Hello,

We supply teaching kits to technical schools and to firms that build training benches. We want to add a desktop robot arm kit, driven by hobby servos, with five axes and a gripper. Pupils build it and then program it. Please leave the works visible. We expect to sell 2,000 a year and can pay about 120 euros for a complete kit.

Our customers already stock one standard servo, and the main joints must use it. Its body is 41 x 20 mm, its screw holes are 49 x 10 mm apart, and its 5.9 mm spline has 25 teeth. It weighs 55 g and stalls at 1.0 N m on 5 V. Servos for lighter duties are up to you.

The arm should handle 100 g blocks up to 45 mm wide, with jaws that stay parallel. It should work steadily with that load up to 180 mm from the centre of its base. It must also reach 300 mm and hold the load there for a few seconds. Each of the five axes needs half a turn.

It has to fit a shelf space of 240 mm diameter and 520 mm height with the arm straight up, and weigh no more than 1.5 kg. It must stand free on a desk while making a quarter turn in 1.5 s, and must not tip at full stretch. For faster work, the user should be able to screw it down.

Power comes from our 9 V, 45 W adapter (5.5 x 2.1 mm plug) or our 4.8 V battery pack (two-pole plug, 5.08 mm pitch). Our keypad has a 2 x 5 plug at 2.54 mm pitch. One button must cut all drives.

The kit is used indoors, in dry rooms. Pupils must be able to build it, and replace a servo, with hand tools and without soldering.

Kind regards

The designer's answer:

**What one servo can lift**

The stocked servo fixes the torque, so I start at the shoulder. The worst case is the arm held level with 100 g in the jaws. The servo has no published continuous rating, so I allow two thirds of stall, about 0.65 N m, for steady work. The full 1.0 N m is for seconds only.

The height limit is 520 mm. With the shoulder 124 mm above the desk, the links could total 396 mm. I choose 85 mm for the upper arm, 85 mm for the forearm and up to 176 mm from wrist to fingertips, 346 mm in all. My estimated masses are 50 g for the upper arm, 180 g for the forearm, 50 g for the wrist and 105 g for the gripper. Held level they ask about 0.62 N m. The load adds 0.1 x 9.81 x 0.34 = 0.33 N m, which makes about 0.95 N m. Stretching the same masses in proportion to 396 mm gives about 0.71 + 0.38 = 1.09 N m, which is past stall. So the arm stays short.

The same sum picks the hand's servos. Two more standard servos, at roll and gripper, would add 35 g each at about 215 and 260 mm from the shoulder. That is 0.16 N m more, again past stall. I use 20 g servos of 0.28 N m there. The gripper's servo hangs about 27 mm off the roll axis, which asks the roll servo for only 0.005 N m.

With everything level, the elbow needs about 0.57 N m and the wrist 0.28 N m, each against 1.0 N m at stall.

**Servos in the joints**

I could move the elbow and wrist servos back behind the shoulder and drive the joints by rods. That would take about 0.14 N m off the shoulder. But a single rod and crank reaches dead centre within half a turn, and the pivots cost money. I put each of the five axes directly on a servo output, without belts and so far without springs.

The forearm holds two standard servos end to end. Their flanges leave 9.5 mm between them at 85 mm centres, so this link could not be much shorter.

A link on one side only would sit about 26 mm from the arm's centre plane. The arm and load weigh 4.8 N, which would put 0.12 N m of tilt on the output. So each pitch joint has two sides. In front, a moulded acetal horn centres the link with a pilot and drives it with a peg, both 1 mm high. At the back, a die-cast axle plate on the servo's bottom holds a brass bush. The hole that fits the pilot also runs on the bush, so both upper-arm plates are the same piece.

**Plates and price**

The price rules out machined housings. Ten different pieces come from one 3 mm sheet of 5052 aluminium by laser: the deck, cradle plate, arm plates, palm, cranks, links and fingers. Strength is no issue. At 1.0 N m the upper-arm plate sees 4.6 N/mm² at its weakest row of holes, or about 14 at a hole's edge, and the sheet yields at about 190. Holes for pilots, pegs and bushes are drilled or reamed after cutting, and the gear teeth are finished on the mill.

The cradle and fork are 2.5 mm sheet, and the palm angles are 2 mm. The cradle has one bend. Its second side is a flat plate on two bought 16 mm spacers, so the servo goes in from the side.

I keep dies and moulds for pieces whose shape needs them: the base, the axle plates and the horns. Milling the base from solid would start from a 210 x 37 mm disc of 3.5 kg.

**Standing on a desk**

At full stretch with the load, the shoulder moment is 0.95 N m and everything weighs 13.2 N. The centre of gravity then lies about 73 mm from the base axis. The base stands on a radius of 105 mm, which leaves 32 mm. The drum's foot is only 88 mm in radius, and 48 fins and eight lugs carry the footing outwards without thick metal. Four lugs have 4.5 mm holes for screwing down.

The deck stands on four legs, 56 mm above the base's top. The controller lies open between them, with 32 mm above the servo plugs for the leads to turn. The base servo hangs through the deck and carries the turret on a splined disc. A slewing ring would relieve its bearings, but I leave it out for price.

**Jaws that stay parallel**

Two simple pivoting jaws, 86 mm from pivot to tip, would each lean 15 degrees on a 45 mm block. Dry metal with a friction of 0.2 holds only to about 11 degrees, so the block would squirt out. I carry each finger on a parallelogram of 32 mm cranks and links. One servo turns the first crank, and teeth of module 1.5 turn the second at 1:1.

Force is lowest with the jaws nearly closed. At 0.18 N m each jaw presses with 0.18 / (2 x 0.032) = 2.8 N. Holding 100 g then needs a friction of 0.98 / 5.6 = 0.18. Dry metal leaves little over that, and oily metal, at about 0.09, would hold only about 50 g. So each jaw has a 1 mm pad of nitrile rubber, stuck across both plates of the finger. The servo is commanded 4 degrees past closing so that it also squeezes thin work.

**Power and leads**

All six servos stalled take 4 x 1.5 + 2 x 0.7 = 7.4 A. At 5.3 V that is 39 W, inside the adapter's 45 W if the converter is at least 87 % efficient, which has to be measured. The board has a step-down supply, a battery input, a fuse for each servo and a switched servo rail. The stop button opens that rail. It stands on a corner of the board, outside the deck's edge, so that a hand can hit it from above.

The leads run in 9 mm spiral wrap, through the upper window of the front arm plate, round a free loop and down through a 20 mm hole in the deck. A tie on one leg keeps a pull away from the plugs. All but the base servo's lead need extensions.

**Building it**

The board goes on the base first. The arm is built on the deck, aside: base servo, turntable, cradle, shoulder servo, front upper-arm plate, forearm, rear plate, then the hand. The gripper's link groups are screwed up on a two-hole gauge, its fingers on another; both must come with the kit and aren't in the model yet. The fork passes over the wrist with 0.4 mm of play and moves sideways on to pilot and peg. The leads are plugged in before the deck is screwed down. Screws hold every servo, so each can be replaced.

**Check against the brief**

- Load at 180 mm, steady: narrowly missed. I estimate 0.68 N m in the worst pose against my 0.65 N m. Servo temperature is to be tested. Before release the shoulder needs a spring toward upright, not yet drawn, that takes about 0.15 N m off the servo in that pose; the 0.68 - 0.15 = 0.53 N m left allows for errors in my masses and in the 0.65 N m. Its rate and its anchor points have to be worked out, so that it helps on both sides of upright and doesn't overload the servo when the arm is folded, where it works against it.
- 300 mm reach with 100 g for seconds: reach met, holding to be tested, as the masses are estimates. The grip point reaches at least 324 mm from the base axis, even with the widest block, and full stretch asks 0.95 of 1.0 N m without the spring. On the 4.8 V battery hardly any of that margin is left, 0.96 N m before losses, so there the hold depends on the spring, with 0.95 - 0.15 = 0.80 N m.
- Blocks to 45 mm, parallel jaws: met, as the pads leave 50 - 2 x 1 = 48 mm between them. The grip on 100 g is to be tested, with dry blocks and with oily ones.
- Half a turn on five axes: drawn with 180 degrees each, but not shown, as I have no figure for the servos' own travel; it must be measured.
- Shelf space: met, about 213 mm diameter over the board's corner and 470 mm high.
- Mass: met on estimate, 1.25 kg.
- No tipping at full stretch: met, 32 mm inside the footing.
- Quarter turn in 1.5 s standing free: to be tested. I estimate that the base stays put down to 1.2 s.
- Screwing down: met, four lugs.
- Adapter, battery and keypad: met in the board's circuit, with the jack and both sockets at the board's rim; the converter's efficiency is to be measured.
- One button cuts all drives: met in the board's circuit, with the button on the board's corner. There are no brakes, so the arm then sags; whether it can hurt a hand is to be tested.
- Hand tools, no soldering: met once the kit has the two gauges; the board comes soldered.
- Standard servo in the main joints: met, four of them.
- Works visible: met, with open plates and an open board.
- Dry rooms indoors: met, as the sheet is anodised, the base painted and the bushes nickel-plated.
- 120 euros: not costed, so open; the kit has to be priced at 2,000 a year, dies and moulds included. The shared sheet, the direct drives and the missing slewing ring serve it.

Other weak spots: the base servo's bearings take about 1 N m of tilt, nothing but the end joints ties the two upper-arm plates together, and there are no limit switches. Before release the bearings need a run under that tilt, and a slewing ring if they wear; the plates' twist must be measured and the joints' limits set in the controller.

design.py (build123d, millimetres) builds the pieces and their assembly, and ends with product, the parts list, where each made piece names the folder of its shop programs. Its other words: bodies: what moves as one, the first standing still; joins: how the copies of a body hold; joints: a tree, each at 0 in the pose drawn; flexible: thin and springy; loops: pins that close a linkage; couples: gears, screws, belts and cables; cables: drawn only; order: each copy with the way it comes from, and how far; show: about six seconds of the product at work; in_place: wound, tied or threaded where it sits; yearly: how many are made in a year; spec: the ratings, loads, sizes and flows of such a product; drives: what moves each axis; tools: tool points with their payload. Part 1 of 2:

FILE: design.py
"""Six-servo desktop robot arm: five axes and a geared parallel gripper on a finned base."""

import math

from build123d import *


# Sheet and screw holes
plate_t = 3
bent_t = 2.5
bend_r = 2.5
m3 = 3
m3_clear = 3.4
m3_head_h = 2.4
play = 0.25
lead_in = 0.3
end_play = 0.15  # at each face of a plate that turns on a bush

# Standard servo; z = 0 under its flange, the body lies toward +x
servo_near, servo_far, servo_w = -10, 31, 20
servo_below, servo_top, servo_boss_top, servo_collar_top = 26, 9.5, 11.5, 12
servo_flange_t, servo_flange_l = 2.5, 54.5
servo_hole_near, servo_hole_far, servo_hole_y = -14, 35, 5
servo_mid, servo_l = (servo_near + servo_far) / 2, servo_far - servo_near
servo_holes = [(x, y) for x in (servo_hole_near, servo_hole_far) for y in (-servo_hole_y, servo_hole_y)]
case_screws = [(x, y) for x in (servo_near + 3.2, servo_far - 3.2) for y in (-6.8, 6.8)]
servo_lead_z, servo_cover_z, case_screw_l = -22, -2.5, 30
grommet_l, lead_notch_w = 1.2, 5.6
eyelet_d, eyelet_flange_d, eyelet_flange_t = 4, 7, 0.5
spline_d, spline_teeth, spline_l, spline_depth = 5.9, 25, 3.5, 0.3
spline_grip = 0.01  # every hub is this tight on its spline, and its centre screw draws it on
spline_mouth_d = 6.6  # lead-in of the pieces that go on it

# Mini servo, with the same origin
mini_near, mini_far, mini_w = -6.5, 20.5, 14
mini_below, mini_shoulder, mini_top, mini_collar_top = 21, 7.5, 9.5, 11
mini_flange_t, mini_flange_l, mini_hole_d = 2, 38.5, 2.7
mini_holes = [(mini_near - 3, 0), (mini_far + 3, 0)]
mini_mid, mini_l = (mini_near + mini_far) / 2, mini_far - mini_near
mini_cover_w, mini_cover_far, mini_gusset_t, mini_case_screw_d = 11.5, 18.5, 1, 2.4
mini_spline_d, mini_spline_teeth, mini_mouth_d = 4.8, 20, 5.5

# Base
base_r, base_h, base_wall = 105, 31, 2.5
drum_foot_r, drum_top_r, lip_h, lip_edge = 88, 86, 1, 0.6
fin_count, fin_root_t, fin_tip_t, fin_edge_r = 48, 2.6, 1.6, 0.6
fin_h, fin_step_h, fin_step_in, fin_step_out = 27.5, 18, 97, 101.5
lug_count, lug_h, lug_hole_r, lug_hole_d = 8, 5, 97.5, 4.5
lug_boss_d, lug_boss_h, lug_boss_hole_d = 7, 15, 3
mark_count, mark_r, mark_d, mark_depth = 8, 76, 8, 0.3
post_d, post_l = 6.5, 8  # tapped bosses under the top
rib_count, rib_t, rib_h, rib_ring_r, rib_root_r = 8, 2, 5, 28, 1

# Pillars, deck and board
pillar_r, pillar_l, riser_l = 77, 40, 16
board_spacer_l, board_t = 6, 1.6
riser_hole_d, collar_d = 6.2, 10.5  # one leg passes through the board, whose tab rests on a collar round it
spacer_af, stud_l = 4.7, 6
deck_r, cable_hole_r, cable_hole_d = 87, 62, 20
deck_z = base_h + riser_l + pillar_l
deck_top = deck_z + plate_t
base_servo_angle = 135
board_r, tab_l, tab_w, board_angle = 51, 67, 62, -37
board_hole_r, board_hole_d = 45, 3.2
board_z = base_h + board_spacer_l
board_posts = [(28, 35.5), (0, board_hole_r), (-board_hole_r, 0), (-35, -25)]
board_riser_hole, board_spare_hole = (board_hole_r, 0), (0, -board_hole_r)
header_pitch = 2.54
servo_headers = [(5.5 * k, 12) for k in range(6)]  # channels 1 to 6
keypad_socket, battery_socket = (-18, -34), (15, 35.5)  # at the board's rim, where fingers reach them between base and deck
adapter_jack, stop_button = (66.5, 24), (60, -24)  # on the tab's corners; the button lies outside the deck's edge, free from above

# Turret
turntable_d, turntable_t, turntable_screw_r = 35, 4, 10
foot_r = 16
cradle_gap, cradle_l, cradle_above, cradle_below, cradle_corner_r = 16, 61, 18.5, 15.5, 5
cradle_spacer_y = 13
cradle_z = deck_top + servo_collar_top + turntable_t
shoulder_x, shoulder_h = 3, bent_t + cradle_below

# Pitch joints, across the arm from the roll axis, + toward the horns
flange_z = 5.5
front_z = flange_z + servo_flange_t
horn_d, horn_t, horn_h, horn_hub_d, horn_boss_d, horn_boss_h = 22, 2, 7, 11, 6.2, 6.8
horn_recess, horn_floor = 1.8, 1.5
horn_z = flange_z + servo_collar_top + horn_h
hub_hole_d, hub_screw_r, peg_r, peg_d, spare_hole_d, tapping_d = 8, 7.5, 8.5, 3, 3, 2.3
pilot_h, pilot_play, horn_recess_d = 1, 0.02, 6  # the horn's pilot centres the link, and its peg carries the torque
axle_plate_t, axle_boss_d, axle_boss_top, axle_seat_depth = 2, 12, 4.6, 0.5
idler_d, idler_bore, idler_l, idler_flange_d = 7.9, 3.1, 4.6, 11  # the bush that each rear plate turns on
axle_z = flange_z - servo_below
idler_z = axle_z - axle_boss_top + axle_seat_depth
upper_rear_z = axle_z - axle_boss_top - end_play - plate_t

# Upper arm and forearm
upper_l, upper_w = 85, 28
upper_window_w, upper_window_r = 16, 5
upper_windows = [(8.5, 46.5), (60, 77)]
upper_holes_x, upper_side_hole_y, upper_side_hole_d = 53, 8, 6
fore_l, fore_w, fore_overhang, fore_spacer_l = 85, 32, 21.5, 14

# Wrist
fork_l, fork_w = 49, 26
fork_window, fork_window_w, fork_window_r = (9, 39), 17, 4
fork_play = 0.4  # as it goes on over the horn's pilot and the axle plate's boss
fork_rear_z = axle_z - axle_boss_top - pilot_h - fork_play
fork_screw_d, fork_lead_room = 2, 1  # the window is this much longer at each end, for the servo's lead
hub_d, hub_l, hub_disc_d, hub_disc_t = 9, 4.5, 25, 3
hub_set_screw_d = 2
hub_recess_d = 6.5  # through the disc, for the centre screw
hub_x = fork_l + mini_collar_top
disc_x = hub_x + hub_l + hub_disc_t

# Gripper, from the wrist axis; z = 0 in the middle of the palm, the servo on the -y side
angle_t, angle_r, angle_l, angle_w = 2, 2, 13, 21
angle_screw_x, angle_screw_y = 77, 5.5
angle_flange_screw_z = 8.5
module, gear_teeth, pressure_angle, tooth_thinning = 1.5, 18, 20, 0.1
sector_teeth, drive_first_tooth = 8, 40
idle_first_tooth = drive_first_tooth + 180 / gear_teeth
gear_x, gear_y = 90, module * gear_teeth / 2
guide_x, guide_y = 110, 5.2
crank_l, crank_w, crank_centre_d = 32, 8, 7
crank_screw_r, crank_screw_clear, idle_spare_r = 6.5, 2.4, 7.5
link_w, link_eye_d = 3.6, 7.6
ear_w, ear_y = 22, 31.5
palm_nose_x = 115.5
finger_end_r, finger_l, jaw_l, jaw_y = 5, 54, 9, 16.3
pad_t = 1  # rubber on each jaw
tip_screw = (47.7, 12.6)
bush_hole_d, bush_mouth_d, bush_play, bush_shoulder_d = 5, 5.4, 0.03, 7  # the holes are reamed H7
bush_d = bush_hole_d - bush_play
finger_end_play = 0.5  # in all: a finger is two plates, and both may be thick
crank_z = 7  # the teeth pass 1 above the heads of the angle screws
low_link_z = -plate_t / 2 - end_play - plate_t
palm_screw_d, palm_screw_clear = 2.5, 2.9
sleeve_l = 6  # between the palm and its servo's flange
grip_servo_z = -plate_t / 2 - sleeve_l - mini_flange_t
lever_h = crank_z - grip_servo_z - mini_collar_top
lever_t, lever_hub_d, lever_end_d, lever_floor = 2, 8, 6, 1.8  # the small horn

base_angle, shoulder_angle, elbow_angle, wrist_angle, roll_angle, crank_angle = 11, 83.5, 63, 26.5, 45, 16
travel, jaw_opening = 180, 48  # between the pads
grip_overtravel = 4  # degrees commanded past the meeting of the jaws, so that the servo squeezes thin work

ON_BASE = (Align.CENTER, Align.CENTER, Align.MIN)
UNDER = (Align.CENTER, Align.CENTER, Align.MAX)


def polar(r, angle):
    return (r * math.cos(math.radians(angle)), r * math.sin(math.radians(angle)))


pillars = [polar(pillar_r, -45 + 90 * k) for k in range(4)]
board = Pos(*pillars[0], board_z) * Rot(0, 0, board_angle) * Pos(-board_hole_r, 0, 0)
board_seats = [tuple((board * Pos(*p)).position)[:2] for p in board_posts]


# Outlines that several pieces share


def spline_points(d, teeth):
    """The serrated spline of a hobby servo."""
    return [polar(d / 2 - spline_depth * (k % 2), 180 * k / teeth) for k in range(2 * teeth)]


def servo_window():
    """Passes a standard servo's body."""
    with BuildSketch() as window:
        with Locations((servo_mid, 0)):
            RectangleRounded(servo_l + 2 * play, servo_w + 2 * play, 0.8)
        with Locations((servo_near, 0)):
            RectangleRounded(2 * (servo_near - servo_hole_near + 1), lead_notch_w, 0.8)
    return window.sketch


def slotted_window():
    """The window, open into one slot for the two screws at the lead's end."""
    window = servo_window()
    with BuildSketch() as slotted:
        add(window)
        with Locations((servo_hole_near, 0)):
            SlotCenterToCenter(2 * servo_hole_y, m3_clear, rotation=90)
    return slotted.sketch


def servo_seat():
    """Passes a standard servo's gear cover and flange ribs, with a slot for each pair of screws (49 x 10)."""
    with BuildSketch() as seat:
        with Locations((servo_mid, 0)):
            RectangleRounded(servo_l + 2 * play, servo_w + 2 * play, 0.8)
            Rectangle(servo_hole_far - servo_hole_near, 4)
        with Locations((servo_hole_near, 0), (servo_hole_far, 0)):
            SlotCenterToCenter(2 * servo_hole_y, m3_clear, rotation=90)
    return seat.sketch


def hub_holes():
    """Holes for a horn's pilot, screws and peg; at the rear the middle one runs on the idler bush. The link's end lies toward -x."""
    with BuildSketch() as holes:
        Circle(hub_hole_d / 2)
        with Locations((0, -hub_screw_r), (0, hub_screw_r)):
            Circle(3.2 / 2)
        with Locations((-peg_r, 0)):
            Circle(peg_d / 2)
    return holes.sketch


# Base


def base_fin():
    with BuildPart() as fin:
        with BuildSketch(Plane.XZ):
            with BuildLine():
                Polyline((drum_top_r, fin_h), (drum_top_r - 1, fin_h), (drum_foot_r - 1, 0), (base_r, 0))
                ThreePointArc((base_r, 0), (base_r - 1.2, fin_step_h / 2), (fin_step_out, fin_step_h))
                Line((fin_step_out, fin_step_h), (fin_step_in, fin_step_h))
                RadiusArc((fin_step_in, fin_step_h), (drum_top_r, fin_h), -15)
            make_face()
        extrude(amount=fin_root_t, both=True)
        with BuildSketch(Plane.YZ):
            Polygon((-fin_root_t / 2, 0), (fin_root_t / 2, 0), (fin_tip_t / 2, fin_h + 0.5), (-fin_tip_t / 2, fin_h + 0.5), align=None)
        extrude(amount=base_r + 1, mode=Mode.INTERSECT)
        fillet([e for e in fin.edges() if e.center().X > drum_foot_r and e.center().Z > 1 and abs(e.center().Y) > 0.5], fin_edge_r)
    return fin.part


def base_outside():
    """The drum with its lip, fins, lugs, the round marks in its top and the collar under the board's tab."""
    half_pitch = 180 / fin_count
    lug_half_w = base_r * math.tan(math.radians(half_pitch))
    fin = base_fin()
    with BuildPart() as outside:
        with BuildSketch(Plane.XZ) as drum:
            Polygon((0, 0), (drum_foot_r, 0), (drum_top_r, base_h + lip_h), (drum_top_r - 2.2, base_h + lip_h), (drum_top_r - 3, base_h), (0, base_h), align=None)
            chamfer(drum.vertices().group_by(Axis.Y)[-1].sort_by(Axis.X)[-1], lip_edge)
        revolve(axis=Axis.Z)
        with PolarLocations(0, fin_count, start_angle=half_pitch):
            add(fin)
        with BuildSketch():
            with PolarLocations(0, lug_count):
                Polygon(polar(drum_top_r, -half_pitch), (base_r, -lug_half_w), (base_r, lug_half_w), polar(drum_top_r, half_pitch), align=None)
        extrude(amount=lug_h, taper=0.6)
        with PolarLocations(lug_hole_r, 4):
            Cone(lug_hole_d / 2, lug_hole_d / 2 + 0.35, lug_h, align=ON_BASE, mode=Mode.SUBTRACT)
        with PolarLocations(lug_hole_r, 4, start_angle=45):
            Cone(lug_boss_d / 2 + 0.2, lug_boss_d / 2 - 0.2, lug_boss_h, align=ON_BASE)
            with Locations((0, 0, lug_boss_h)):
                Cone(lug_boss_hole_d / 2 - 0.2, lug_boss_hole_d / 2 + 0.25, 8, align=UNDER, mode=Mode.SUBTRACT)
        with Locations((0, 0, base_h)), PolarLocations(mark_r, mark_count, start_angle=180 / mark_count):
            Cone(mark_d / 2 - mark_depth, mark_d / 2, mark_depth, align=UNDER, mode=Mode.SUBTRACT)
        with Locations((*pillars[0], base_h)):
            Cone(collar_d / 2 + 0.25, collar_d / 2, board_spacer_l, align=ON_BASE)
            Cone(riser_hole_d / 2 - 0.1, riser_hole_d / 2 + 0.3, board_spacer_l, align=ON_BASE, mode=Mode.SUBTRACT)
    return outside.part


def rib_section():
    """Hangs from y = 0, blended at its root."""
    with BuildSketch() as section:
        Trapezoid(rib_t, rib_h, 87, align=(Align.CENTER, Align.MIN), rotation=180)
        Rectangle(3 * rib_t, 1, align=(Align.CENTER, Align.MIN))
        fillet([v for v in section.vertices() if abs(v.Y) < 0.5 and abs(v.X) < rib_t], rib_root_r)
    return section.sketch


def base_room():
    """The hollow under the top, round its ribs and bosses."""
    ceiling, rib = base_h - base_wall, rib_section()
    with BuildPart() as room:
        Cone(drum_foot_r - base_wall, drum_top_r - base_wall + 0.2, ceiling, align=ON_BASE)
        fillet(room.edges().sort_by(Axis.Z)[-1], 1.5)
        with BuildSketch(Plane.XZ):
            with Locations((rib_ring_r, ceiling)):
                add(rib)
        revolve(axis=Axis.Z, mode=Mode.SUBTRACT)
        for k in range(rib_count):
            with BuildSketch(Plane.XZ.rotated((0, 0, 360 * (k + 0.5) / rib_count)).offset(rib_ring_r)):
                with Locations((0, ceiling)):
                    add(rib)
            extrude(amount=drum_foot_r - rib_ring_r, mode=Mode.SUBTRACT)
        with Locations(*[(*p, base_h - post_l) for p in pillars + board_seats]):
            Cone(post_d / 2 - 0.3, post_d / 2, post_l - base_wall, align=ON_BASE, mode=Mode.SUBTRACT)
    return room.part


def make_base():
    outside, room = base_outside(), base_room()
    with BuildPart() as base:
        add(outside)
        add(room, mode=Mode.SUBTRACT)
        with Locations(*[(*p, base_h) for p in pillars + board_seats]):
            Hole(m3 / 2, post_l + 1)
    return base.part


def make_deck():
    window = slotted_window()
    with BuildPart() as deck:
        with BuildSketch():
            Circle(deck_r)
            with PolarLocations(cable_hole_r, 4, start_angle=45):
                Circle(cable_hole_d / 2, mode=Mode.SUBTRACT)
            with Locations(*pillars):
                Circle(m3_clear / 2, mode=Mode.SUBTRACT)
            with Locations(Rot(0, 0, base_servo_angle)):
                add(window, mode=Mode.SUBTRACT)
                with Locations(*servo_holes[2:]):
                    Circle(m3_clear / 2, mode=Mode.SUBTRACT)
        extrude(amount=plate_t)
    return deck.part


def board_outline():
    with BuildSketch() as outline:
        Circle(board_r)
        Rectangle(tab_l, tab_w, align=(Align.MIN, Align.CENTER))
        fillet(outline.vertices().filter_by_position(Axis.X, 1, tab_l + 1), 1)
    return outline.sketch


def make_board():
    outline = board_outline()
    with BuildPart() as bare:
        with BuildSketch():
            add(outline)
            with Locations(*board_posts, board_spare_hole):
                Circle(board_hole_d / 2, mode=Mode.SUBTRACT)
            with Locations(board_riser_hole):
                Circle(riser_hole_d / 2, mode=Mode.SUBTRACT)
        extrude(amount=board_t)
    return bare.part


# Turret


def make_turntable():
    with BuildPart() as disc:
        Cylinder(turntable_d / 2, turntable_t, align=ON_BASE)
        chamfer(disc.edges().filter_by(GeomType.CIRCLE), 0.4)
        Cone(spline_mouth_d / 2, spline_mouth_d / 2 - 1, 1, align=ON_BASE, mode=Mode.SUBTRACT)
        with BuildSketch():  # 25-tooth servo spline
            Polygon(*spline_points(spline_d - spline_grip, spline_teeth), align=None)
            with PolarLocations(turntable_screw_r, 2):
                Circle(m3 / 2)
        extrude(amount=turntable_t, mode=Mode.SUBTRACT)
    return disc.part


cradle_wall_y = cradle_gap - front_z
cradle_bend_y = cradle_wall_y - bend_r
cradle_spacers = [(servo_hole_near, cradle_spacer_y), (servo_hole_far, cradle_spacer_y)]


def cradle_side(below):
    """Outline of both sides of the cradle, about the shoulder axis."""
    with BuildSketch() as side:
        with Locations((servo_mid, -below)):
            Rectangle(cradle_l, below + cradle_above, align=(Align.CENTER, Align.MIN))
        fillet(side.vertices().group_by(Axis.Y)[-1], cradle_corner_r)
        with Locations(*cradle_spacers):
            Circle(m3_clear / 2, mode=Mode.SUBTRACT)
    return side.sketch


def cradle_wall():
    return cradle_side(cradle_below - bend_r) - servo_window()


def cradle_foot():
    with BuildSketch() as foot:
        Circle(foot_r)
        with Locations((0, cradle_bend_y)):
            Rectangle(2 * foot_r, foot_r, align=(Align.CENTER, Align.MIN), mode=Mode.SUBTRACT)
        with Locations((shoulder_x + servo_mid, cradle_bend_y)):
            Rectangle(cradle_l, cradle_bend_y + front_z, align=(Align.CENTER, Align.MAX))
    return foot.sketch


def bend_section(t, r, way):
    """A right-angle bend that leaves the flat at the origin toward way * x and rises."""
    with BuildSketch() as section:
        with Locations((0, t + r)):
            Circle(t + r)
            Circle(r, mode=Mode.SUBTRACT)
        Rectangle(t + r, t + r, align=(Align.MIN if way > 0 else Align.MAX, Align.MIN), mode=Mode.INTERSECT)
    return section.sketch


def make_cradle():
    foot, wall, bend = cradle_foot(), cradle_wall(), bend_section(bent_t, bend_r, 1)
    with BuildPart() as cradle:
        extrude(foot, bent_t, dir=(0, 0, 1))
        Hole(hub_hole_d / 2)
        with PolarLocations(turntable_screw_r, 2):
            Hole(m3_clear / 2)
        with BuildSketch(Plane.YZ.offset(shoulder_x + servo_mid)):
            with Locations((cradle_bend_y, 0)):
                add(bend)
        extrude(amount=cradle_l / 2, both=True)
        with BuildSketch(Plane.XZ.offset(-cradle_wall_y)):
            with Locations((shoulder_x, shoulder_h)):
                add(wall)
        extrude(amount=-bent_t)
    return cradle.part


def make_cradle_plate():
    side, seat = cradle_side(cradle_below), servo_seat()
    with BuildPart() as plate:
        with BuildSketch():
            add(side)
            add(seat, mode=Mode.SUBTRACT)
        extrude(amount=plate_t)
    return plate.part


# Horn, axle plate and idler bush of the three pitch joints


def horn_pocket():
    """Takes the head of the centre screw, below the top of the pilot."""
    with BuildPart() as pocket:
        with Locations((0, 0, -pilot_h)):
            Cone(horn_recess_d / 2 + 0.1, horn_recess_d / 2, pilot_h + horn_recess, align=ON_BASE)
    return pocket.part


def make_horn():
    """Moulded for this arm: the disc packed with a servo has no peg, and is too thin for a tapping screw's thread."""
    pocket = horn_pocket()
    with BuildPart() as horn:
        with BuildSketch(Plane.XZ) as section:
            Polygon((0, 0), (horn_d / 2, 0), (horn_d / 2 - 0.1, horn_t), (horn_hub_d / 2 - 0.1, horn_t), (horn_hub_d / 2 - 0.3, horn_h), (spline_mouth_d / 2, horn_h),
                    (spline_mouth_d / 2 - 1, horn_h - 1), (0, horn_h - 1), align=None)
            fillet(section.vertices().group_by(Axis.Y)[1].sort_by(Axis.X)[0], 0.6)
        revolve(axis=Axis.Z)
        with PolarLocations(hub_screw_r, 2, start_angle=90):
            Cone(horn_boss_d / 2, horn_boss_d / 2 - 0.2, horn_boss_h, align=ON_BASE)
        with BuildSketch(Plane.XY.offset(horn_t)):
            Rectangle(horn_d - 1, 1.3)
        extrude(amount=2, taper=2)
        Cylinder((hub_hole_d - pilot_play) / 2, pilot_h, align=UNDER)
        with Locations((-peg_r, 0)):
            Cylinder((peg_d - pilot_play) / 2, pilot_h, align=UNDER)
        chamfer(horn.edges().group_by(Axis.Z)[0], lead_in)
        add(pocket, mode=Mode.SUBTRACT)
        with BuildSketch(Plane.XY.offset(horn_recess + horn_floor)):  # 25-tooth servo spline
            Polygon(*spline_points(spline_d - spline_grip, spline_teeth), align=None)
        extrude(amount=horn_h, mode=Mode.SUBTRACT)
        Hole(3.2 / 2)
        with PolarLocations(hub_screw_r, 2, start_angle=90):
            Hole(tapping_d / 2)
    return horn.part


def axle_plate_casting():
    with BuildPart() as plate:
        with BuildSketch():
            with Locations((servo_mid, 0)):
                RectangleRounded(servo_l, servo_w, 1.5)
        extrude(amount=axle_plate_t, taper=2)
        with BuildSketch(Plane.XZ) as boss:
            Polygon((0, axle_plate_t), (axle_boss_d / 2 + 0.2, axle_plate_t), (axle_boss_d / 2, axle_boss_top), (0, axle_boss_top), align=None)
            chamfer(boss.vertices().group_by(Axis.Y)[-1].sort_by(Axis.X)[-1], lead_in)
        revolve(axis=Axis.Z)
        fillet([e for e in plate.edges().filter_by(GeomType.CIRCLE).group_by(Axis.Z)[1] if e.radius > axle_boss_d / 2], 0.5)
        with Locations((0, 0, axle_boss_top)):
            Cone(hub_hole_d / 2 - 0.03, hub_hole_d / 2 + 0.1, axle_seat_depth, align=UNDER, mode=Mode.SUBTRACT)
        with Locations(*[(*p, axle_plate_t) for p in case_screws]):
            CounterSinkHole(2.3 / 2, 4.5 / 2, counter_sink_angle=90)
    return plate.part


def make_axle_plate():
    casting = axle_plate_casting()
    with BuildPart() as plate:
        add(casting)
        Hole(m3 / 2)
    return plate.part


idler_journal_l = idler_z - upper_rear_z + end_play


def make_idler_bush():
    """Goes through the rear upper-arm plate into the axle plate's seat; the plate turns between its flange and the boss."""
    with BuildPart() as part:
        Cylinder(idler_d / 2, idler_journal_l, align=ON_BASE)
        chamfer(part.edges().filter_by(GeomType.CIRCLE).sort_by(Axis.Z)[0], lead_in)
        with Locations((0, 0, idler_journal_l)):
            Cylinder(idler_flange_d / 2, idler_l - idler_journal_l, align=ON_BASE)
        Hole(idler_bore / 2)
    return part.part


def make_wrist_bush():
    """Has no flange: the fork's rear leg finds its own place along it, whatever the bends leave."""
    with BuildPart() as part:
        Cylinder(idler_d / 2, idler_l, align=ON_BASE)
        chamfer(part.edges().filter_by(GeomType.CIRCLE), lead_in)
        Hole(idler_bore / 2)
    return part.part


# Upper arm, forearm and wrist


def make_upper_arm_plate():
    hub = hub_holes()
    with BuildPart() as plate:
        with BuildSketch():
            with Locations((upper_l / 2, 0)):
                SlotCenterToCenter(upper_l, upper_w)
            with Locations(Pos(0, 0), Pos(upper_l, 0) * Rot(0, 0, 180)):
                add(hub, mode=Mode.SUBTRACT)
            for start, end in upper_windows:
                with Locations(((start + end) / 2, 0)):
                    RectangleRounded(end - start, upper_window_w, upper_window_r, mode=Mode.SUBTRACT)
            with Locations((upper_holes_x, 0)):
                Circle(spare_hole_d / 2, mode=Mode.SUBTRACT)
                with Locations((0, -upper_side_hole_y), (0, upper_side_hole_y)):
                    Circle(upper_side_hole_d / 2, mode=Mode.SUBTRACT)
        extrude(amount=plate_t)
    return plate.part


fore_servos = [Pos(0, 0), Pos(fore_l, 0) * Rot(0, 0, 180)]


def forearm_outline():
    with BuildSketch() as outline:
        with Locations((fore_l / 2, 0)):
            SlotOverall(fore_l + 2 * fore_overhang, fore_w)
            Circle(spare_hole_d / 2, mode=Mode.SUBTRACT)
    return outline.sketch


def make_forearm_front():
    outline, seat = forearm_outline(), servo_seat()
    with BuildPart() as plate:
        with BuildSketch():
            add(outline)
            with Locations(*fore_servos):
                add(seat, mode=Mode.SUBTRACT)
        extrude(amount=plate_t)
    return plate.part


def make_forearm_rear():
    outline, window = forearm_outline(), slotted_window()
    with BuildPart() as plate:
        with BuildSketch():
            add(outline)
            with Locations(*fore_servos):
                add(window, mode=Mode.SUBTRACT)
        extrude(amount=plate_t)
    return plate.part


fork_leg_l = fork_l - bent_t - bend_r
fork_bends = {-1: -horn_z + bend_r, 1: -fork_rear_z - bend_r}


def fork_web():
    with BuildSketch() as web:
        with Locations((fork_bends[-1], 0)):
            Rectangle(fork_bends[1] - fork_bends[-1], fork_w, align=(Align.MIN, Align.CENTER))
        with Locations((mini_mid, 0)):
            RectangleRounded(mini_l + 2 * fork_lead_room, mini_w + 2 * play, 0.8, mode=Mode.SUBTRACT)
    return web.sketch


def fork_leg():
    """From the wrist axis to the start of the bend."""
    hub = hub_holes()
    with BuildSketch() as leg:
        Circle(fork_w / 2)
        Rectangle(fork_leg_l, fork_w, align=(Align.MIN, Align.CENTER))
        add(hub, mode=Mode.SUBTRACT)
        with Locations((sum(fork_window) / 2, 0)):
            RectangleRounded(fork_window[1] - fork_window[0], fork_window_w, fork_window_r, mode=Mode.SUBTRACT)
    return leg.sketch


def make_fork():
    """The web's outer face lies on z = 0; the bends have a radius of one thickness."""
    web, leg = fork_web(), fork_leg()
    bends = {way: bend_section(bent_t, bend_r, way) for way in fork_bends}
    with BuildPart() as fork:
        extrude(web, bent_t, dir=(0, 0, 1))
        for way, x in fork_bends.items():
            with BuildSketch(Plane.XZ):
                with Locations((x, 0)):
                    add(bends[way])
            extrude(amount=fork_w / 2, both=True)
            with BuildSketch(Plane((x + way * bend_r, 0, fork_l), x_dir=(0, 0, -1), z_dir=(way, 0, 0))):
                add(leg)
            extrude(amount=bent_t)
        with Locations(*mini_holes):
            Hole(fork_screw_d / 2, bent_t + bend_r)
    return fork.part


def make_roll_hub():
    """The centre screw clamps it to the servo's collar; the radial screw locks it there."""
    with BuildPart() as hub:
        with BuildSketch(Plane.XZ) as section:
            Polygon((0, 0), (hub_d / 2, 0), (hub_d / 2, hub_l), (hub_disc_d / 2, hub_l), (hub_disc_d / 2, hub_l + hub_disc_t), (0, hub_l + hub_disc_t), align=None)
            chamfer([v for v in section.vertices() if v.X > hub_d or (v.X > 0 and v.Y < 1)], 0.3)
        revolve(axis=Axis.Z)
        Cone(mini_mouth_d / 2, mini_mouth_d / 2 - 1, 1, align=ON_BASE, mode=Mode.SUBTRACT)
        with BuildSketch():  # 20-tooth servo spline
            Polygon(*spline_points(mini_spline_d - spline_grip, mini_spline_teeth), align=None)
            with PolarLocations(angle_flange_screw_z, 2):
                Circle(m3 / 2)
        extrude(amount=hub_l + hub_disc_t, mode=Mode.SUBTRACT)
        with Locations((0, 0, hub_l)):
            Cylinder(hub_recess_d / 2, hub_disc_t, align=ON_BASE, mode=Mode.SUBTRACT)
        with BuildSketch(Plane.YZ):
            with Locations((0, hub_l / 2)):
                Circle(hub_set_screw_d / 2)
        extrude(amount=hub_d, mode=Mode.SUBTRACT)
    return hub.part


# Gripper

angle_bend_x = angle_t + angle_r
angle_screws = [(angle_screw_x, -angle_screw_y), (angle_screw_x, angle_screw_y)]
grip_servo_seat = Pos(gear_x, -gear_y) * Rot(0, 0, -90)
palm_pivots = [(gear_x, gear_y), (guide_x, guide_y), (guide_x, -guide_y)]


def angle_base():
    with BuildSketch() as base:
        with Locations((angle_bend_x, 0)):
            Rectangle(angle_l - angle_bend_x, angle_w, align=(Align.MIN, Align.CENTER))
        fillet(base.vertices().group_by(Axis.X)[-1], 1.5)
        with Locations(*[(x - disc_x, y) for x, y in angle_screws]):
            Circle(m3_clear / 2, mode=Mode.SUBTRACT)
    return base.sketch


def angle_flange():
    """About the roll axis, from the end of the bend out to the rim of the roll disc."""
    with BuildSketch() as flange:
        with Locations((plate_t / 2 + angle_bend_x, 0)):
            Rectangle(hub_disc_d, angle_w, align=(Align.MIN, Align.CENTER))
        Circle(hub_disc_d / 2, mode=Mode.INTERSECT)
    return flange.sketch


def make_palm_angle():
    base, flange, bend = angle_base(), angle_flange(), bend_section(angle_t, angle_r, -1)
    upright = Plane((0, 0, -plate_t / 2), x_dir=(0, 0, 1), z_dir=(1, 0, 0))
    with BuildPart() as angle:
        extrude(base, angle_t, dir=(0, 0, 1))
        with BuildSketch(Plane.XZ):
            with Locations((angle_bend_x, 0)):
                add(bend)
        extrude(amount=angle_w / 2, both=True)
        with BuildSketch(upright):
            add(flange)
            with Locations((angle_flange_screw_z, 0)):
                Circle(3.2 / 2, mode=Mode.SUBTRACT)
        extrude(amount=angle_t)
    return angle.part


def make_palm():
    root, side = disc_x + 0.5, angle_w / 2
    ear_back, ear_front = gear_x - ear_w / 2, gear_x + ear_w / 2
    with BuildPart() as palm:
        with BuildSketch() as outline:
            Polygon((root, -side), (root + 3.5, -side), (ear_back, -19.5), (ear_back, -ear_y), (ear_front, -ear_y), (ear_front, -17.5), (111, -11.5), (palm_nose_x, -6.5),
                    (palm_nose_x, 7), (gear_x + 2, 22), (gear_x - 6, 22), (root + 3.5, side), (root, side), align=None)
            fillet([v for v in outline.vertices() if v.X > root + 1 and v.Y > 1 - ear_y], 3)
            with Locations((gear_x, -ear_y)):
                Circle(ear_w / 2)
            with Locations(grip_servo_seat):
                with Locations(((mini_cover_far - mini_cover_w / 2) / 2, 0)):
                    RectangleRounded(mini_cover_far + mini_cover_w / 2 + 2 * play, mini_cover_w + 2 * play, 0.8, mode=Mode.SUBTRACT)
                with Locations(*mini_holes):
                    Circle(palm_screw_clear / 2, mode=Mode.SUBTRACT)
            with Locations(*angle_screws):
                Circle(m3_clear / 2, mode=Mode.SUBTRACT)
        extrude(amount=plate_t, dir=(0, 0, 1))
        with Locations(*[(*p, plate_t) for p in palm_pivots]):
            CounterSinkHole(bush_hole_d / 2, bush_mouth_d / 2, counter_sink_angle=90)
    return palm.part


gear_tip_r, gear_root_r = gear_y + module, gear_y - 1.25 * module
gear_base_r = gear_y * math.cos(math.radians(pressure_angle))
tooth_pitch = 360 / gear_teeth


def tooth_arcs(angle):
    """One involute tooth from root to root, as arcs through three points each."""
    def flank(r, way):
        involute = lambda a: math.tan(a) - a
        half = (math.pi * module / 2 - tooth_thinning) / (2 * gear_y) + involute(math.radians(pressure_angle)) - involute(math.acos(gear_base_r / r))
        return polar(r, angle + way * math.degrees(half))

    def side(way):
        return [polar(gear_root_r, angle + way * tooth_pitch / 2), polar(gear_root_r + 0.32, angle + way * (tooth_pitch / 2 - 3.3)), flank(gear_base_r, way), flank(gear_y + 0.3, way), flank(gear_tip_r, way)]

    points = [*side(-1), polar(gear_tip_r, angle), *side(1)[::-1]]
    return [points[k:k + 3] for k in range(0, len(points) - 1, 2)]


def crank_outline(first_tooth, way):
    """A toothed sector with its arm along +x; the teeth lie on the side of way * y."""
    arcs = [arc for k in range(sector_teeth) for arc in tooth_arcs(first_tooth + k * tooth_pitch)]
    arcs.append([arcs[-1][-1], polar(gear_root_r, -90), arcs[0][0]])
    with BuildSketch() as outline:
        with BuildLine():
            for arc in arcs:
                ThreePointArc(*[(x, way * y) for x, y in arc])
        make_face()
        with Locations((crank_l / 2, 0)):
            SlotCenterToCenter(crank_l, crank_w)
        with Locations((crank_l, 0)):
            Circle(3.2 / 2, mode=Mode.SUBTRACT)
    return outline.sketch


def make_drive_crank():
    outline = crank_outline(drive_first_tooth, 1)
    with BuildPart() as crank:
        extrude(outline, plate_t, dir=(0, 0, 1))
        Hole(crank_centre_d / 2)
        with PolarLocations(crank_screw_r, 2):
            Hole(crank_screw_clear / 2)
    return crank.part


def make_idle_crank():
    outline = crank_outline(idle_first_tooth, -1)
    with BuildPart() as crank:
        extrude(outline, plate_t, dir=(0, 0, 1))
        Hole(3.2 / 2)
        with PolarLocations(idle_spare_r, 2):
            Hole(spare_hole_d / 2)
    return crank.part


def make_link():
    with BuildPart() as link:
        with BuildSketch() as outline:
            Rectangle(crank_l, link_w, align=(Align.MIN, Align.CENTER))
            with Locations((0, 0), (crank_l, 0)):
                Circle(link_eye_d / 2)
            fillet(outline.vertices().filter_by_position(Axis.X, 1, crank_l - 1).filter_by(lambda v: abs(v.Y) > 1), 1.5)
            with Locations((0, 0), (crank_l, 0)):
                Circle(3.2 / 2, mode=Mode.SUBTRACT)
        extrude(amount=plate_t)
    return link.part


finger_pivots = [(0, 0), (guide_x - gear_x, gear_y - guide_y)]


def make_finger_plate():
    """From the crank's pin; the jaw faces +y."""
    outer, inner = polar(finger_end_r, -67), polar(finger_end_r, 116)
    with BuildPart() as finger:
        with BuildSketch():
            with BuildLine():
                Polyline(outer, (23.5, 5), (48.5, 6.8), (finger_l, 12.5), (finger_l, jaw_y), (finger_l - jaw_l, jaw_y), (41, 11), (26.5, 10.5), (23, 13.8), (17.5, 13.8), inner)
                ThreePointArc(inner, polar(finger_end_r, 205), outer)
            make_face()
            with Locations(tip_screw):
                Circle(3.2 / 2, mode=Mode.SUBTRACT)
        extrude(amount=plate_t, dir=(0, 0, 1))
        with Locations(*[(*p, plate_t) for p in finger_pivots]):
            CounterSinkHole(bush_hole_d / 2, bush_mouth_d / 2, counter_sink_angle=90)
    return finger.part


bush_l = crank_z - low_link_z - plate_t
palm_journal_l, finger_journal_l = plate_t + 2 * end_play, 2 * plate_t + finger_end_play


def bush(journal_l):
    """Tapped M3, and so screwed fast to the upper link. It spaces the links and takes the nut's pull, so that the plate on its journal stays free."""
    with BuildPart() as part:
        Cylinder(bush_d / 2, journal_l, align=ON_BASE)
        chamfer(part.edges().filter_by(GeomType.CIRCLE).sort_by(Axis.Z)[0], lead_in)
        with Locations((0, 0, journal_l)):
            Cylinder(bush_shoulder_d / 2, bush_l - journal_l, align=ON_BASE)
        Hole(m3 / 2)
    return part.part


def make_palm_bush():
    return bush(palm_journal_l)


def make_finger_bush():
    return bush(finger_journal_l)


# Bought parts


def make_small_horn():
    with BuildPart() as horn:
        with BuildSketch():
            SlotCenterToCenter(2 * crank_screw_r, lever_end_d)
        extrude(amount=lever_t, taper=2)
        Cone(lever_hub_d / 2 + 0.2, lever_hub_d / 2, lever_h, align=ON_BASE)
        with Locations((0, 0, lever_h)):
            Cone(mini_mouth_d / 2 - 1, mini_mouth_d / 2, 1, align=UNDER, mode=Mode.SUBTRACT)
        with BuildSketch(Plane.XY.offset(lever_floor)):  # 20-tooth servo spline
            Polygon(*spline_points(mini_spline_d - spline_grip, mini_spline_teeth), align=None)
        extrude(amount=lever_h, mode=Mode.SUBTRACT)
        Hole(2.2 / 2)
        with PolarLocations(crank_screw_r, 2):
            Hole(2.2 / 2)
    return horn.part


def make_servo_case():
    with BuildPart() as case:
        with BuildSketch(Plane.XY.offset(-servo_below)):
            with Locations((servo_mid, 0)):
                RectangleRounded(servo_l, servo_w, 1.2)
        extrude(amount=servo_below + servo_top)
        with BuildSketch(Plane.XZ):
            Polygon((servo_far - 6, servo_top), (servo_far, servo_top - 2.5), (servo_far, servo_top), align=None)
        extrude(amount=servo_w, both=True, mode=Mode.SUBTRACT)
        for seam in (servo_cover_z, 6 - servo_below):
            with BuildSketch(Plane.XY.offset(seam)):
                with Locations((servo_mid, 0)):
                    Rectangle(servo_l + 1, servo_w + 1)
                    RectangleRounded(servo_l - 0.5, servo_w - 0.5, 1, mode=Mode.SUBTRACT)
            extrude(amount=0.3, mode=Mode.SUBTRACT)
        with BuildSketch():
            with Locations((servo_mid, 0)):
                RectangleRounded(servo_flange_l, servo_w - 1.5, 1.5)
            with Locations(*servo_holes):
                Circle(eyelet_d / 2, mode=Mode.SUBTRACT)
        extrude(amount=servo_flange_t)
        with BuildSketch(Plane.XZ):
            Polygon((servo_hole_near - 1.4, servo_flange_t), (servo_hole_far + 1.4, servo_flange_t), (servo_far, servo_flange_t + 2), (servo_near, servo_flange_t + 2), align=None)
        extrude(amount=0.7, both=True)
        with Locations((0, 0, servo_top)):
            Cylinder(9.5, 1, align=ON_BASE)
            Cylinder(6.5, servo_boss_top - servo_top, align=ON_BASE)
            with Locations((10, 0)):
                Cylinder(3, 1, align=ON_BASE)
            with Locations((19, 0)):
                Box(10, 16, 0.4, mode=Mode.SUBTRACT)
        with Locations((servo_near, 0, servo_lead_z)):
            Box(2 * grommet_l, 5, 3.5)
        with Locations((0, 0, servo_boss_top)):
            Hole(8.1 / 2, 5)
        with Locations(*[(*p, -servo_below) for p in case_screws]):
            Cylinder(2.3 / 2, servo_below + servo_cover_z, align=ON_BASE, mode=Mode.SUBTRACT)
            Cylinder(1, case_screw_l, align=ON_BASE, mode=Mode.SUBTRACT)
    return case.part


def servo_output(collar_d, collar_top, d, teeth, screw_d):
    with BuildPart() as output:
        with Locations((0, 0, collar_top)):
            Cylinder(collar_d / 2, 5.5, align=UNDER)
        with BuildSketch(Plane.XY.offset(collar_top)):
            Polygon(*spline_points(d, teeth), align=None)
        extrude(amount=spline_l)
        with Locations((0, 0, collar_top + spline_l)):
            Hole(screw_d / 2, 7)
    return output.part


def make_servo_output():
    return servo_output(8, servo_collar_top, spline_d, spline_teeth, m3)


def make_mini_servo_case():
    with BuildPart() as case:
        with BuildSketch(Plane.XY.offset(-mini_below)):
            with Locations((mini_mid, 0)):
                RectangleRounded(mini_l, mini_w, 1)
        extrude(amount=mini_below + mini_shoulder)
        chamfer(case.edges().group_by(Axis.Z)[-1], 0.6)
        with BuildSketch(Plane.XY.offset(-9.5)):
            with Locations((mini_mid, 0)):
                Rectangle(mini_l + 1, mini_w + 1)
                RectangleRounded(mini_l - 0.4, mini_w - 0.4, 0.8, mode=Mode.SUBTRACT)
        extrude(amount=0.3, mode=Mode.SUBTRACT)
        with BuildSketch():
            with Locations((mini_mid, 0)):
                RectangleRounded(mini_flange_l, mini_w - 0.5, 1)
            with Locations(*mini_holes):
                Circle(mini_hole_d / 2, mode=Mode.SUBTRACT)
        extrude(amount=mini_flange_t)
        for way in (-1, 1):
            with BuildSketch(Plane.XZ.offset(way * (mini_w / 2 - 1))):
                Polygon((mini_mid - mini_flange_l / 2 + 0.5, mini_flange_t), (mini_mid + mini_flange_l / 2 - 0.5, mini_flange_t), (mini_far, mini_shoulder - 1), (mini_near, mini_shoulder - 1), align=None)
            extrude(amount=mini_gusset_t / 2, both=True)
        with BuildSketch(Plane.XY.offset(mini_shoulder)):
            Circle(mini_cover_w / 2)
            Rectangle(mini_cover_far, mini_cover_w, align=(Align.MIN, Align.CENTER))
        extrude(amount=mini_top - mini_shoulder, taper=10)
        with Locations((mini_mid, 0, mini_shoulder)), GridLocations(mini_l - 3.8, mini_w - 3.8, 2, 2):  # heads of the case's screws
            Cone(mini_case_screw_d / 2, mini_case_screw_d / 2 - 0.4, 0.4, align=ON_BASE)
        with Locations((0, 0, mini_top)):
            Cylinder(4.8, 1, align=ON_BASE)
        with Locations((0, 0, mini_top + 1)):
            Hole(6.6 / 2, 5)
    return case.part


def make_mini_servo_output():
    return servo_output(6.5, mini_collar_top, mini_spline_d, mini_spline_teeth, 2)


def screw(d, length, head_d, head_h, flange_d=0, point=0.0):
    """Pan head screw with a cross recess; tapping screws have a point."""
    tip_l, tip_r = (point, 0.1 * d) if point else (0.12 * d, 0.38 * d)
    with BuildPart() as part:
        with BuildSketch(Plane.XZ):
            with BuildLine():
                Polyline((0.28 * head_d, head_h), (0, head_h), (0, -length), (tip_r, -length), (d / 2, tip_l - length), (d / 2, 0), (head_d / 2, 0), (head_d / 2, 0.45 * head_h))
                RadiusArc((head_d / 2, 0.45 * head_h), (0.28 * head_d, head_h), -0.7 * head_h)
            make_face()
            if flange_d:
                Rectangle(flange_d / 2, 0.23 * d, align=(Align.MIN, Align.MIN))
        revolve(axis=Axis.Z)
        for plane in (Plane.XZ, Plane.YZ):
            with BuildSketch(plane):
                Polygon((-0.1 * head_d, 0.35 * head_h), (0.1 * head_d, 0.35 * head_h), (0.27 * head_d, head_h), (-0.27 * head_d, head_h), align=None)
            extrude(amount=0.06 * head_d, both=True, mode=Mode.SUBTRACT)
    return part.part


def make_case_screw():
    with BuildPart() as part:
        Cone(1, 2.24, 1.24, align=UNDER)
        Cylinder(1, case_screw_l, align=UNDER)
        with BuildSketch():
            RegularPolygon(0.65, 6, major_radius=False)
        extrude(amount=-0.9, mode=Mode.SUBTRACT)
    return part.part


def hex_nut(d, flats, height):
    face_r, corner_r, edge = 0.49 * flats, 0.6 * flats, 0.06 * flats
    with BuildPart() as nut:
        with BuildSketch():
            RegularPolygon(flats / 2, 6, major_radius=False)
            Circle(d / 2, mode=Mode.SUBTRACT)
        extrude(amount=height)
        with BuildSketch(Plane.XZ):
            Polygon((0, 0), (face_r, 0), (corner_r, edge), (corner_r, height - edge), (face_r, height), (0, height), align=None)
        revolve(axis=Axis.Z, mode=Mode.INTERSECT)
    return nut.part


def make_lock_nut():
    body = hex_nut(m3, 5.5, 2.4)
    with BuildPart() as nut:
        add(body)
        with Locations((0, 0, 2.4)):
            Cylinder(2.6, 1.6, align=ON_BASE)
        chamfer(nut.edges().sort_by(Axis.Z)[-1], 0.4)
        Hole(m3 / 2)
    return nut.part


nut_flange_t = 0.7


def make_flange_nut():
    lock_nut = make_lock_nut()
    with BuildPart() as nut:
        Cylinder(7.5 / 2, nut_flange_t, align=ON_BASE)
        with Locations((0, 0, nut_flange_t)):
            add(lock_nut)
        Hole(m3 / 2)
    return nut.part


def make_sleeve():
    with BuildPart() as part:
        Cylinder(palm_screw_d, sleeve_l, align=ON_BASE)
        Hole(palm_screw_d / 2)
    return part.part


def make_eyelet():
    """Pushed into a servo's ear, it spreads a spacer's pull over the nylon."""
    with BuildPart() as part:
        Cylinder(eyelet_d / 2, servo_flange_t, align=ON_BASE)
        Cylinder(eyelet_flange_d / 2, eyelet_flange_t, align=UNDER)
        Hole(3.2 / 2)
    return part.part


def make_jaw_pad():
    """Stuck across both plates of a finger; the work lies on its +y face."""
    with BuildPart() as pad:
        Box(jaw_l, pad_t, 2 * plate_t, align=(Align.CENTER, Align.MIN, Align.CENTER))
    return pad.part


def spacer_depth(length):
    return min(length - 1, 7)


def spacer(length, stud):
    """Hexagon brass spacer, with a stud below or tapped through."""
    with BuildPart() as part:
        with BuildSketch():
            RegularPolygon(spacer_af / 2, 6, major_radius=False)
        extrude(amount=length)
        if stud:
            Cylinder(m3 / 2, stud_l, align=UNDER)
        with Locations((0, 0, length)):
            Hole(m3 / 2, spacer_depth(length) if stud else length)
    return part.part


header_h, plug_h, pin_d, pin_l, contact_grip = 2.5, 14, 0.64, 6, 0.04


def make_servo_header():
    """Three pins at 2.54 pitch, with a wall that keys the plug."""
    with BuildPart() as header:
        Box(3 * header_pitch, header_pitch, header_h, align=ON_BASE)
        with Locations((0, header_pitch / 2 + 0.25)):
            Box(header_pitch, 0.5, header_h + pin_l, align=ON_BASE)
        with GridLocations(header_pitch, 0, 3, 1):
            Box(pin_d, pin_d, header_h + pin_l, align=ON_BASE)
    return header.part


def make_servo_plug():
    """Turned round, its rib would meet the header's wall."""
    with BuildPart() as plug:
        Box(3 * header_pitch, header_pitch, plug_h, align=ON_BASE)
        with Locations((0, -header_pitch / 2 - 0.25)):
            Box(header_pitch, 0.5, pin_l, align=ON_BASE)
        with GridLocations(header_pitch, 0, 3, 1):
            Box(pin_d - contact_grip, pin_d, pin_l, align=ON_BASE, mode=Mode.SUBTRACT)
            with Locations((0, 0, pin_l)):
                Box(1.8, 1.8, plug_h, align=ON_BASE, mode=Mode.SUBTRACT)
    return plug.part


keypad_plug_h, keypad_wire_d = 10.5, 3


def make_keypad_socket():
    """Shrouded header, 2 x 5 at 2.54 pitch (IEC 60603-13), with the slot for its plug's key."""
    with BuildPart() as socket:
        Box(20.3, 8.9, header_h + 6.5, align=ON_BASE)
        with Locations((0, 0, header_h)):
            Box(17.9, 6.5, 6.5, align=ON_BASE, mode=Mode.SUBTRACT)
            with Locations((0, -4)):
                Box(4.5, 2, 6.5, align=ON_BASE, mode=Mode.SUBTRACT)
            with GridLocations(header_pitch, header_pitch, 5, 2):
                Box(pin_d, pin_d, pin_l, align=ON_BASE)
    return socket.part


def make_keypad_plug():
    with BuildPart() as plug:
        Box(17.3, 6.1, keypad_plug_h, align=ON_BASE)
        chamfer(plug.edges().group_by(Axis.Z)[0], lead_in)
        with Locations((0, -3.4, 1)):
            Box(3.8, 1, pin_l, align=ON_BASE)
        with GridLocations(header_pitch, header_pitch, 5, 2):
            Box(pin_d - contact_grip, pin_d, pin_l, align=ON_BASE, mode=Mode.SUBTRACT)
        with Locations((0, 0, pin_l)):
            Cylinder(keypad_wire_d / 2, keypad_plug_h, align=ON_BASE, mode=Mode.SUBTRACT)
    return plug.part


battery_pitch, battery_pin_z, battery_pin_d, battery_pin_l = 5.08, 4.3, 1, 7
battery_floor, battery_mouth, battery_plug_l = 1.7, 10, 18.3
battery_poles = [(-battery_pitch / 2, battery_pin_z), (battery_pitch / 2, battery_pin_z)]


def battery_nose(room):
    """Its two lower corners are cut, so that it goes in one way up only."""
    with BuildSketch() as nose:
        with Locations((0, battery_pin_z)):
            Rectangle(2 * battery_pitch + 2 * room, 5.6 + 2 * room)
        chamfer(nose.vertices().group_by(Axis.Y)[0], 1.5)
    return nose.sketch


def make_battery_socket():
    """Two-pole terminal header at 5.08 pitch; it opens toward +y."""
    pocket = battery_nose(0.15)
    with BuildPart() as socket:
        with Locations((0, battery_mouth)):
            Box(2 * battery_pitch + 2, 12, 8.6, align=(Align.CENTER, Align.MAX, Align.MIN))
        with BuildSketch(Plane.XZ.offset(-battery_floor)):
            add(pocket)
        extrude(amount=-battery_mouth, mode=Mode.SUBTRACT)
        with BuildSketch(Plane.XZ.offset(-battery_floor)):
            with Locations(*battery_poles):
                Rectangle(battery_pin_d, battery_pin_d)
        extrude(amount=-battery_pin_l)
    return socket.part


def make_battery_plug():
    nose = battery_nose(0)
    with BuildPart() as plug:
        with BuildSketch(Plane.XZ.offset(-battery_floor)):
            add(nose)
        extrude(amount=-battery_plug_l)
        with Locations((0, battery_floor + battery_plug_l, 0.5)):
            Box(2 * battery_pitch, 9.7, 12, align=(Align.CENTER, Align.MAX, Align.MIN))
        with BuildSketch(Plane.XZ.offset(-battery_floor)):
            with Locations(*battery_poles):
                Rectangle(battery_pin_d - contact_grip, battery_pin_d)
        extrude(amount=-battery_pin_l, mode=Mode.SUBTRACT)
        with BuildSketch(Plane.XZ.offset(-battery_floor - battery_pin_l)):
            with Locations(*battery_poles):
                Rectangle(2.6, 2.6)
        extrude(amount=-battery_plug_l, mode=Mode.SUBTRACT)
    return plug.part


def make_adapter_jack():
    """For the adapter's 5.5 x 2.1 plug; it opens toward +x."""
    with BuildPart() as jack:
        Box(14, 9, 11, align=(Align.MAX, Align.CENTER, Align.MIN))
        with BuildSketch(Plane.YZ):
            with Locations((0, 6.5)):
                Circle(6.3 / 2)
                Circle(1, mode=Mode.SUBTRACT)
        extrude(amount=-9.5, mode=Mode.SUBTRACT)
    return jack.part


def make_stop_button():
    with BuildPart() as button:
        Box(12, 12, 4, align=ON_BASE)
        Cylinder(5.7, 11, align=ON_BASE)
    return button.part


wrap_d, tie_t, tie_w, tie_z = 9, 1, 2.5, deck_z - 10
pillar_corner_r = spacer_af / math.sqrt(3)
tied_bundles = [polar(pillar_corner_r + wrap_d / 2, angle) for angle in (135, 213)]


def make_cable_tie():
    """Holds both wrapped bundles to a pillar under the deck, so that a pull doesn't reach the plugs."""
    with BuildSketch() as inside:
        RegularPolygon(pillar_corner_r, 6)
        with Locations(*tied_bundles):
            Circle(wrap_d / 2)
        make_hull()
    with BuildPart() as tie:
        with BuildSketch():
            offset(inside.sketch, tie_t)
            add(inside.sketch, mode=Mode.SUBTRACT)
        extrude(amount=tie_w / 2, both=True)
        with Locations(tied_bundles[0]), PolarLocations(wrap_d / 2 + 2, 1, start_angle=135):
            Box(3.6, 4.5, 4.5)
    return tie.part

# Frames of the links as they stand. In those of the arm, x runs along the link and z toward the horns.

FLIP = Rot(180, 0, 0)
base_servo = Pos(0, 0, deck_top) * Rot(0, 0, base_servo_angle)
turret = Rot(0, 0, base_angle)
shoulder = turret * Pos(shoulder_x, 0, cradle_z + shoulder_h) * Rot(90, 0, 0)
upper = shoulder * Rot(0, 0, shoulder_angle)
upper_end = upper * Pos(upper_l, 0, 0)
fore = upper_end * Rot(0, 0, elbow_angle)
wrist = fore * Pos(fore_l, 0, 0) * Rot(0, 0, wrist_angle)
palm = wrist * Rot(roll_angle, 0, 0)
pitch_servos = [frame * Pos(0, 0, flange_z) for frame in (shoulder, *(fore * seat for seat in fore_servos))]
pitch_hubs = [upper, upper_end * Rot(0, 0, 180), wrist]
hub_plate_t = [plate_t, plate_t, bent_t]
roll_servo = wrist * Plane((fork_l, 0, 0), x_dir=(0, 0, -1), z_dir=(1, 0, 0)).location
roll_output = palm * Plane((fork_l, 0, 0), x_dir=(0, 0, 1), z_dir=(1, 0, 0)).location
grip_servo = palm * Pos(0, 0, grip_servo_z) * grip_servo_seat
drive_crank, idle_crank = (palm * Pos(gear_x, way * gear_y) * Rot(0, 0, way * crank_angle) for way in (-1, 1))
drive_guide, idle_guide = (palm * Pos(guide_x, way * guide_y) * Rot(0, 0, way * crank_angle) for way in (-1, 1))
link_end = Pos(crank_l, 0, 0)
drive_finger = drive_crank * link_end * Rot(0, 0, crank_angle) * Pos(0, 0, plate_t / 2)
idle_finger = idle_crank * link_end * Rot(0, 0, -crank_angle) * Pos(0, 0, plate_t / 2) * FLIP
palm_pins = [idle_crank, drive_guide, idle_guide]
finger_pins = [frame * link_end for frame in (drive_crank, idle_crank, drive_guide, idle_guide)]
rear_z = flange_z - eyelet_flange_t - fore_spacer_l - plate_t

if __name__ == "__main__":
    def up(z):
        return Pos(0, 0, z)

    def down(z):
        return Pos(0, 0, z) * FLIP

    servo_case, servo_shaft, mini_case, mini_shaft = make_servo_case(), make_servo_output(), make_mini_servo_case(), make_mini_servo_output()
    horn, idler_bush, axle_plate, upper_plate = make_horn(), make_idler_bush(), make_axle_plate(), make_upper_arm_plate()
    link, finger, angle, palm_bush, finger_bush = make_link(), make_finger_plate(), make_palm_angle(), make_palm_bush(), make_finger_bush()
    m3x5, m3x6, m3x8, m3x10, m3x12, m3x20 = (screw(m3, length, 5.6, m3_head_h) for length in (5, 6, 8, 10, 12, 20))
    horn_screw, palm_screw = screw(2.9, 9.5, 5.5, 2.4, point=2.3), screw(palm_screw_d, 14, 5, 2.1)
    crank_screw, fork_screw = screw(2, 7, 4, 1.6, flange_d=6), screw(fork_screw_d, 5, 4, 1.6, flange_d=5)
    nut, palm_nut, crank_nut = hex_nut(m3, 5.5, 2.4), hex_nut(palm_screw_d, 5, 2), hex_nut(2, 4, 1.6)
    case_screw, lock_nut, sleeve, eyelet, jaw_pad = make_case_screw(), make_lock_nut(), make_sleeve(), make_eyelet(), make_jaw_pad()
    pillar, riser, board_spacer = (spacer(length, True) for length in (pillar_l, riser_l, board_spacer_l))
    cradle_spacer, fore_spacer = spacer(cradle_gap, False), spacer(fore_spacer_l, False)
    header, plug = make_servo_header(), make_servo_plug()
    fore_outer = [servo * Pos(*p) for servo in pitch_servos[1:] for p in servo_holes[:2]]
    fore_inner = [servo * Pos(*p) for servo in pitch_servos[1:] for p in servo_holes[2:]]
    shoulder_holes = [pitch_servos[0] * Pos(*p) for p in servo_holes]
    square = Rot(0, 0, 90)

    assembly = Compound(children=[
        Location() * make_base(),  # Base-1
        *[Pos(*p, base_h) * riser for p in pillars],  # Riser
        *[board * Pos(*p, -board_spacer_l) * board_spacer for p in board_posts],  # Board spacer
        board * make_board(),  # Controller board-1
        *[board * Pos(*p, board_t) * square * header for p in servo_headers],  # Servo header
        *[board * Pos(*p, board_t + header_h) * square * plug for p in servo_headers],  # Servo plug
        board * Pos(*keypad_socket, board_t) * make_keypad_socket(),  # Keypad socket-1
        board * Pos(*keypad_socket, board_t + header_h) * make_keypad_plug(),  # Keypad plug-1
        board * Pos(*battery_socket, board_t) * make_battery_socket(),  # Battery socket-1
        board * Pos(*battery_socket, board_t) * make_battery_plug(),  # Battery plug-1
        board * Pos(*adapter_jack, board_t) * make_adapter_jack(),  # Adapter jack-1
        board * Pos(*stop_button, board_t) * make_stop_button(),  # Stop button-1
        *[board * Pos(*p, board_t) * m3x6 for p in board_posts],  # Board screw
        *[Pos(*p, base_h + riser_l) * pillar for p in pillars],  # Pillar
        Pos(*pillars[0], tie_z) * make_cable_tie(),  # Cable tie-1
        up(deck_z) * make_deck(),  # Deck-1
        *[Pos(*p, deck_top) * m3x8 for p in pillars],  # Deck screw
        *[place * servo_case for place in (base_servo, *pitch_servos)],  # Servo
        turret * up(deck_top) * servo_shaft,  # Servo output-1
        *[hub * up(flange_z) * servo_shaft for hub in pitch_hubs],  # Servo output
        *[base_servo * Pos(*p, servo_flange_t) * m3x8 for p in servo_holes],  # Servo screw
        *[place * up(servo_flange_t + plate_t) * m3x8 for place in shoulder_holes + fore_inner],  # Servo screw
        *[place * up(servo_flange_t + plate_t) * m3x12 for place in fore_outer],  # Long servo screw
        *[base_servo * Pos(*p) * down(-plate_t) * square * nut for p in servo_holes],  # Servo nut
        *[place * FLIP * square * nut for place in shoulder_holes + fore_inner],  # Servo nut
        turret * up(cradle_z - turntable_t) * make_turntable(),  # Turntable-1
        turret * up(cradle_z) * screw(m3, 6, 5.6, 2.35, flange_d=7.5),  # Centre screw-1
        turret * up(cradle_z) * make_cradle(),  # Cradle-1
        *[turret * Pos(x, 0, cradle_z + bent_t) * m3x6 for x in (-turntable_screw_r, turntable_screw_r)],  # Foot screw
        shoulder * up(front_z) * make_cradle_plate(),  # Cradle plate-1
        *[shoulder * Pos(*p, -cradle_wall_y) * cradle_spacer for p in cradle_spacers],  # Cradle spacer
        *[shoulder * Pos(*p, front_z + plate_t) * m3x8 for p in cradle_spacers],  # Spacer screw
        *[shoulder * Pos(*p) * down(-cradle_wall_y - bent_t) * m3x8 for p in cradle_spacers],  # Spacer screw
        *[servo * down(-servo_below) * axle_plate for servo in pitch_servos],  # Axle plate
        *[servo * Pos(*p) * down(-servo_below - axle_plate_t) * case_screw for servo in pitch_servos for p in case_screws],  # Case screw
        *[servo * down(idler_z - flange_z) * idler_bush for servo in pitch_servos[:2]],  # Idler bush
        pitch_servos[2] * down(idler_z - flange_z) * make_wrist_bush(),  # Wrist bush-1
        *[servo * down(idler_z - flange_z - idler_l) * m3x8 for servo in pitch_servos],  # Axle screw
        *[hub * down(horn_z) * horn for hub in pitch_hubs],  # Horn
        *[hub * up(horn_z - horn_recess) * m3x6 for hub in pitch_hubs],  # Horn centre screw
        *[upper * up(z) * upper_plate for z in (horn_z, upper_rear_z)],  # Upper arm plate
        *[hub * Pos(0, y, horn_z + t) * horn_screw for hub, t in zip(pitch_hubs, hub_plate_t) for y in (-hub_screw_r, hub_screw_r)],  # Horn screw
        fore * up(front_z) * make_forearm_front(),  # Forearm front plate-1
        fore * up(rear_z) * make_forearm_rear(),  # Forearm rear plate-1
        *[place * eyelet for place in fore_outer],  # Servo eyelet
        *[place * up(-eyelet_flange_t - fore_spacer_l) * square * fore_spacer for place in fore_outer],  # Forearm spacer
        *[place * down(rear_z - flange_z) * m3x8 for place in fore_outer],  # Spacer screw
        roll_servo * FLIP * make_fork(),  # Wrist fork-1
        *[place * mini_case for place in (roll_servo, grip_servo)],  # Mini servo
        *[place * mini_shaft for place in (roll_output, drive_crank * up(grip_servo_z))],  # Mini servo output
        *[roll_servo * Pos(*p, mini_flange_t) * fork_screw for p in mini_holes],  # Fork screw
        roll_output * up(mini_collar_top) * make_roll_hub(),  # Roll hub-1
        roll_output * up(mini_collar_top + hub_l) * crank_screw,  # Hub centre screw-1
        palm * Pos(hub_x + hub_l / 2, 0, mini_spline_d / 2 + 3) * screw(hub_set_screw_d, 3, 4, 1.6),  # Hub screw-1
        *[palm * side * Pos(disc_x, 0, plate_t / 2) * angle for side in (Rot(), FLIP)],  # Palm angle
        *[roll_output * Pos(way * angle_flange_screw_z, 0, disc_x + angle_t - fork_l) * m3x5 for way in (1, -1)],  # Flange screw
        palm * up(-plate_t / 2) * make_palm(),  # Palm-1
        *[palm * Pos(*p, plate_t / 2 + angle_t) * m3x12 for p in angle_screws],  # Angle screw
        *[palm * Pos(*p) * down(-plate_t / 2 - angle_t) * square * lock_nut for p in angle_screws],  # Angle nut
        *[grip_servo * Pos(*p, mini_flange_t) * sleeve for p in mini_holes],  # Servo sleeve
        *[grip_servo * Pos(*p, mini_flange_t + sleeve_l + plate_t) * palm_screw for p in mini_holes],  # Palm screw
        *[grip_servo * Pos(*p) * FLIP * square * palm_nut for p in mini_holes],  # Palm nut
        drive_crank * down(crank_z) * make_small_horn(),  # Small horn-1
        drive_crank * up(crank_z) * screw(2, 6, 4, 1.6),  # Small horn screw-1
        drive_crank * up(crank_z) * make_drive_crank(),  # Drive crank-1
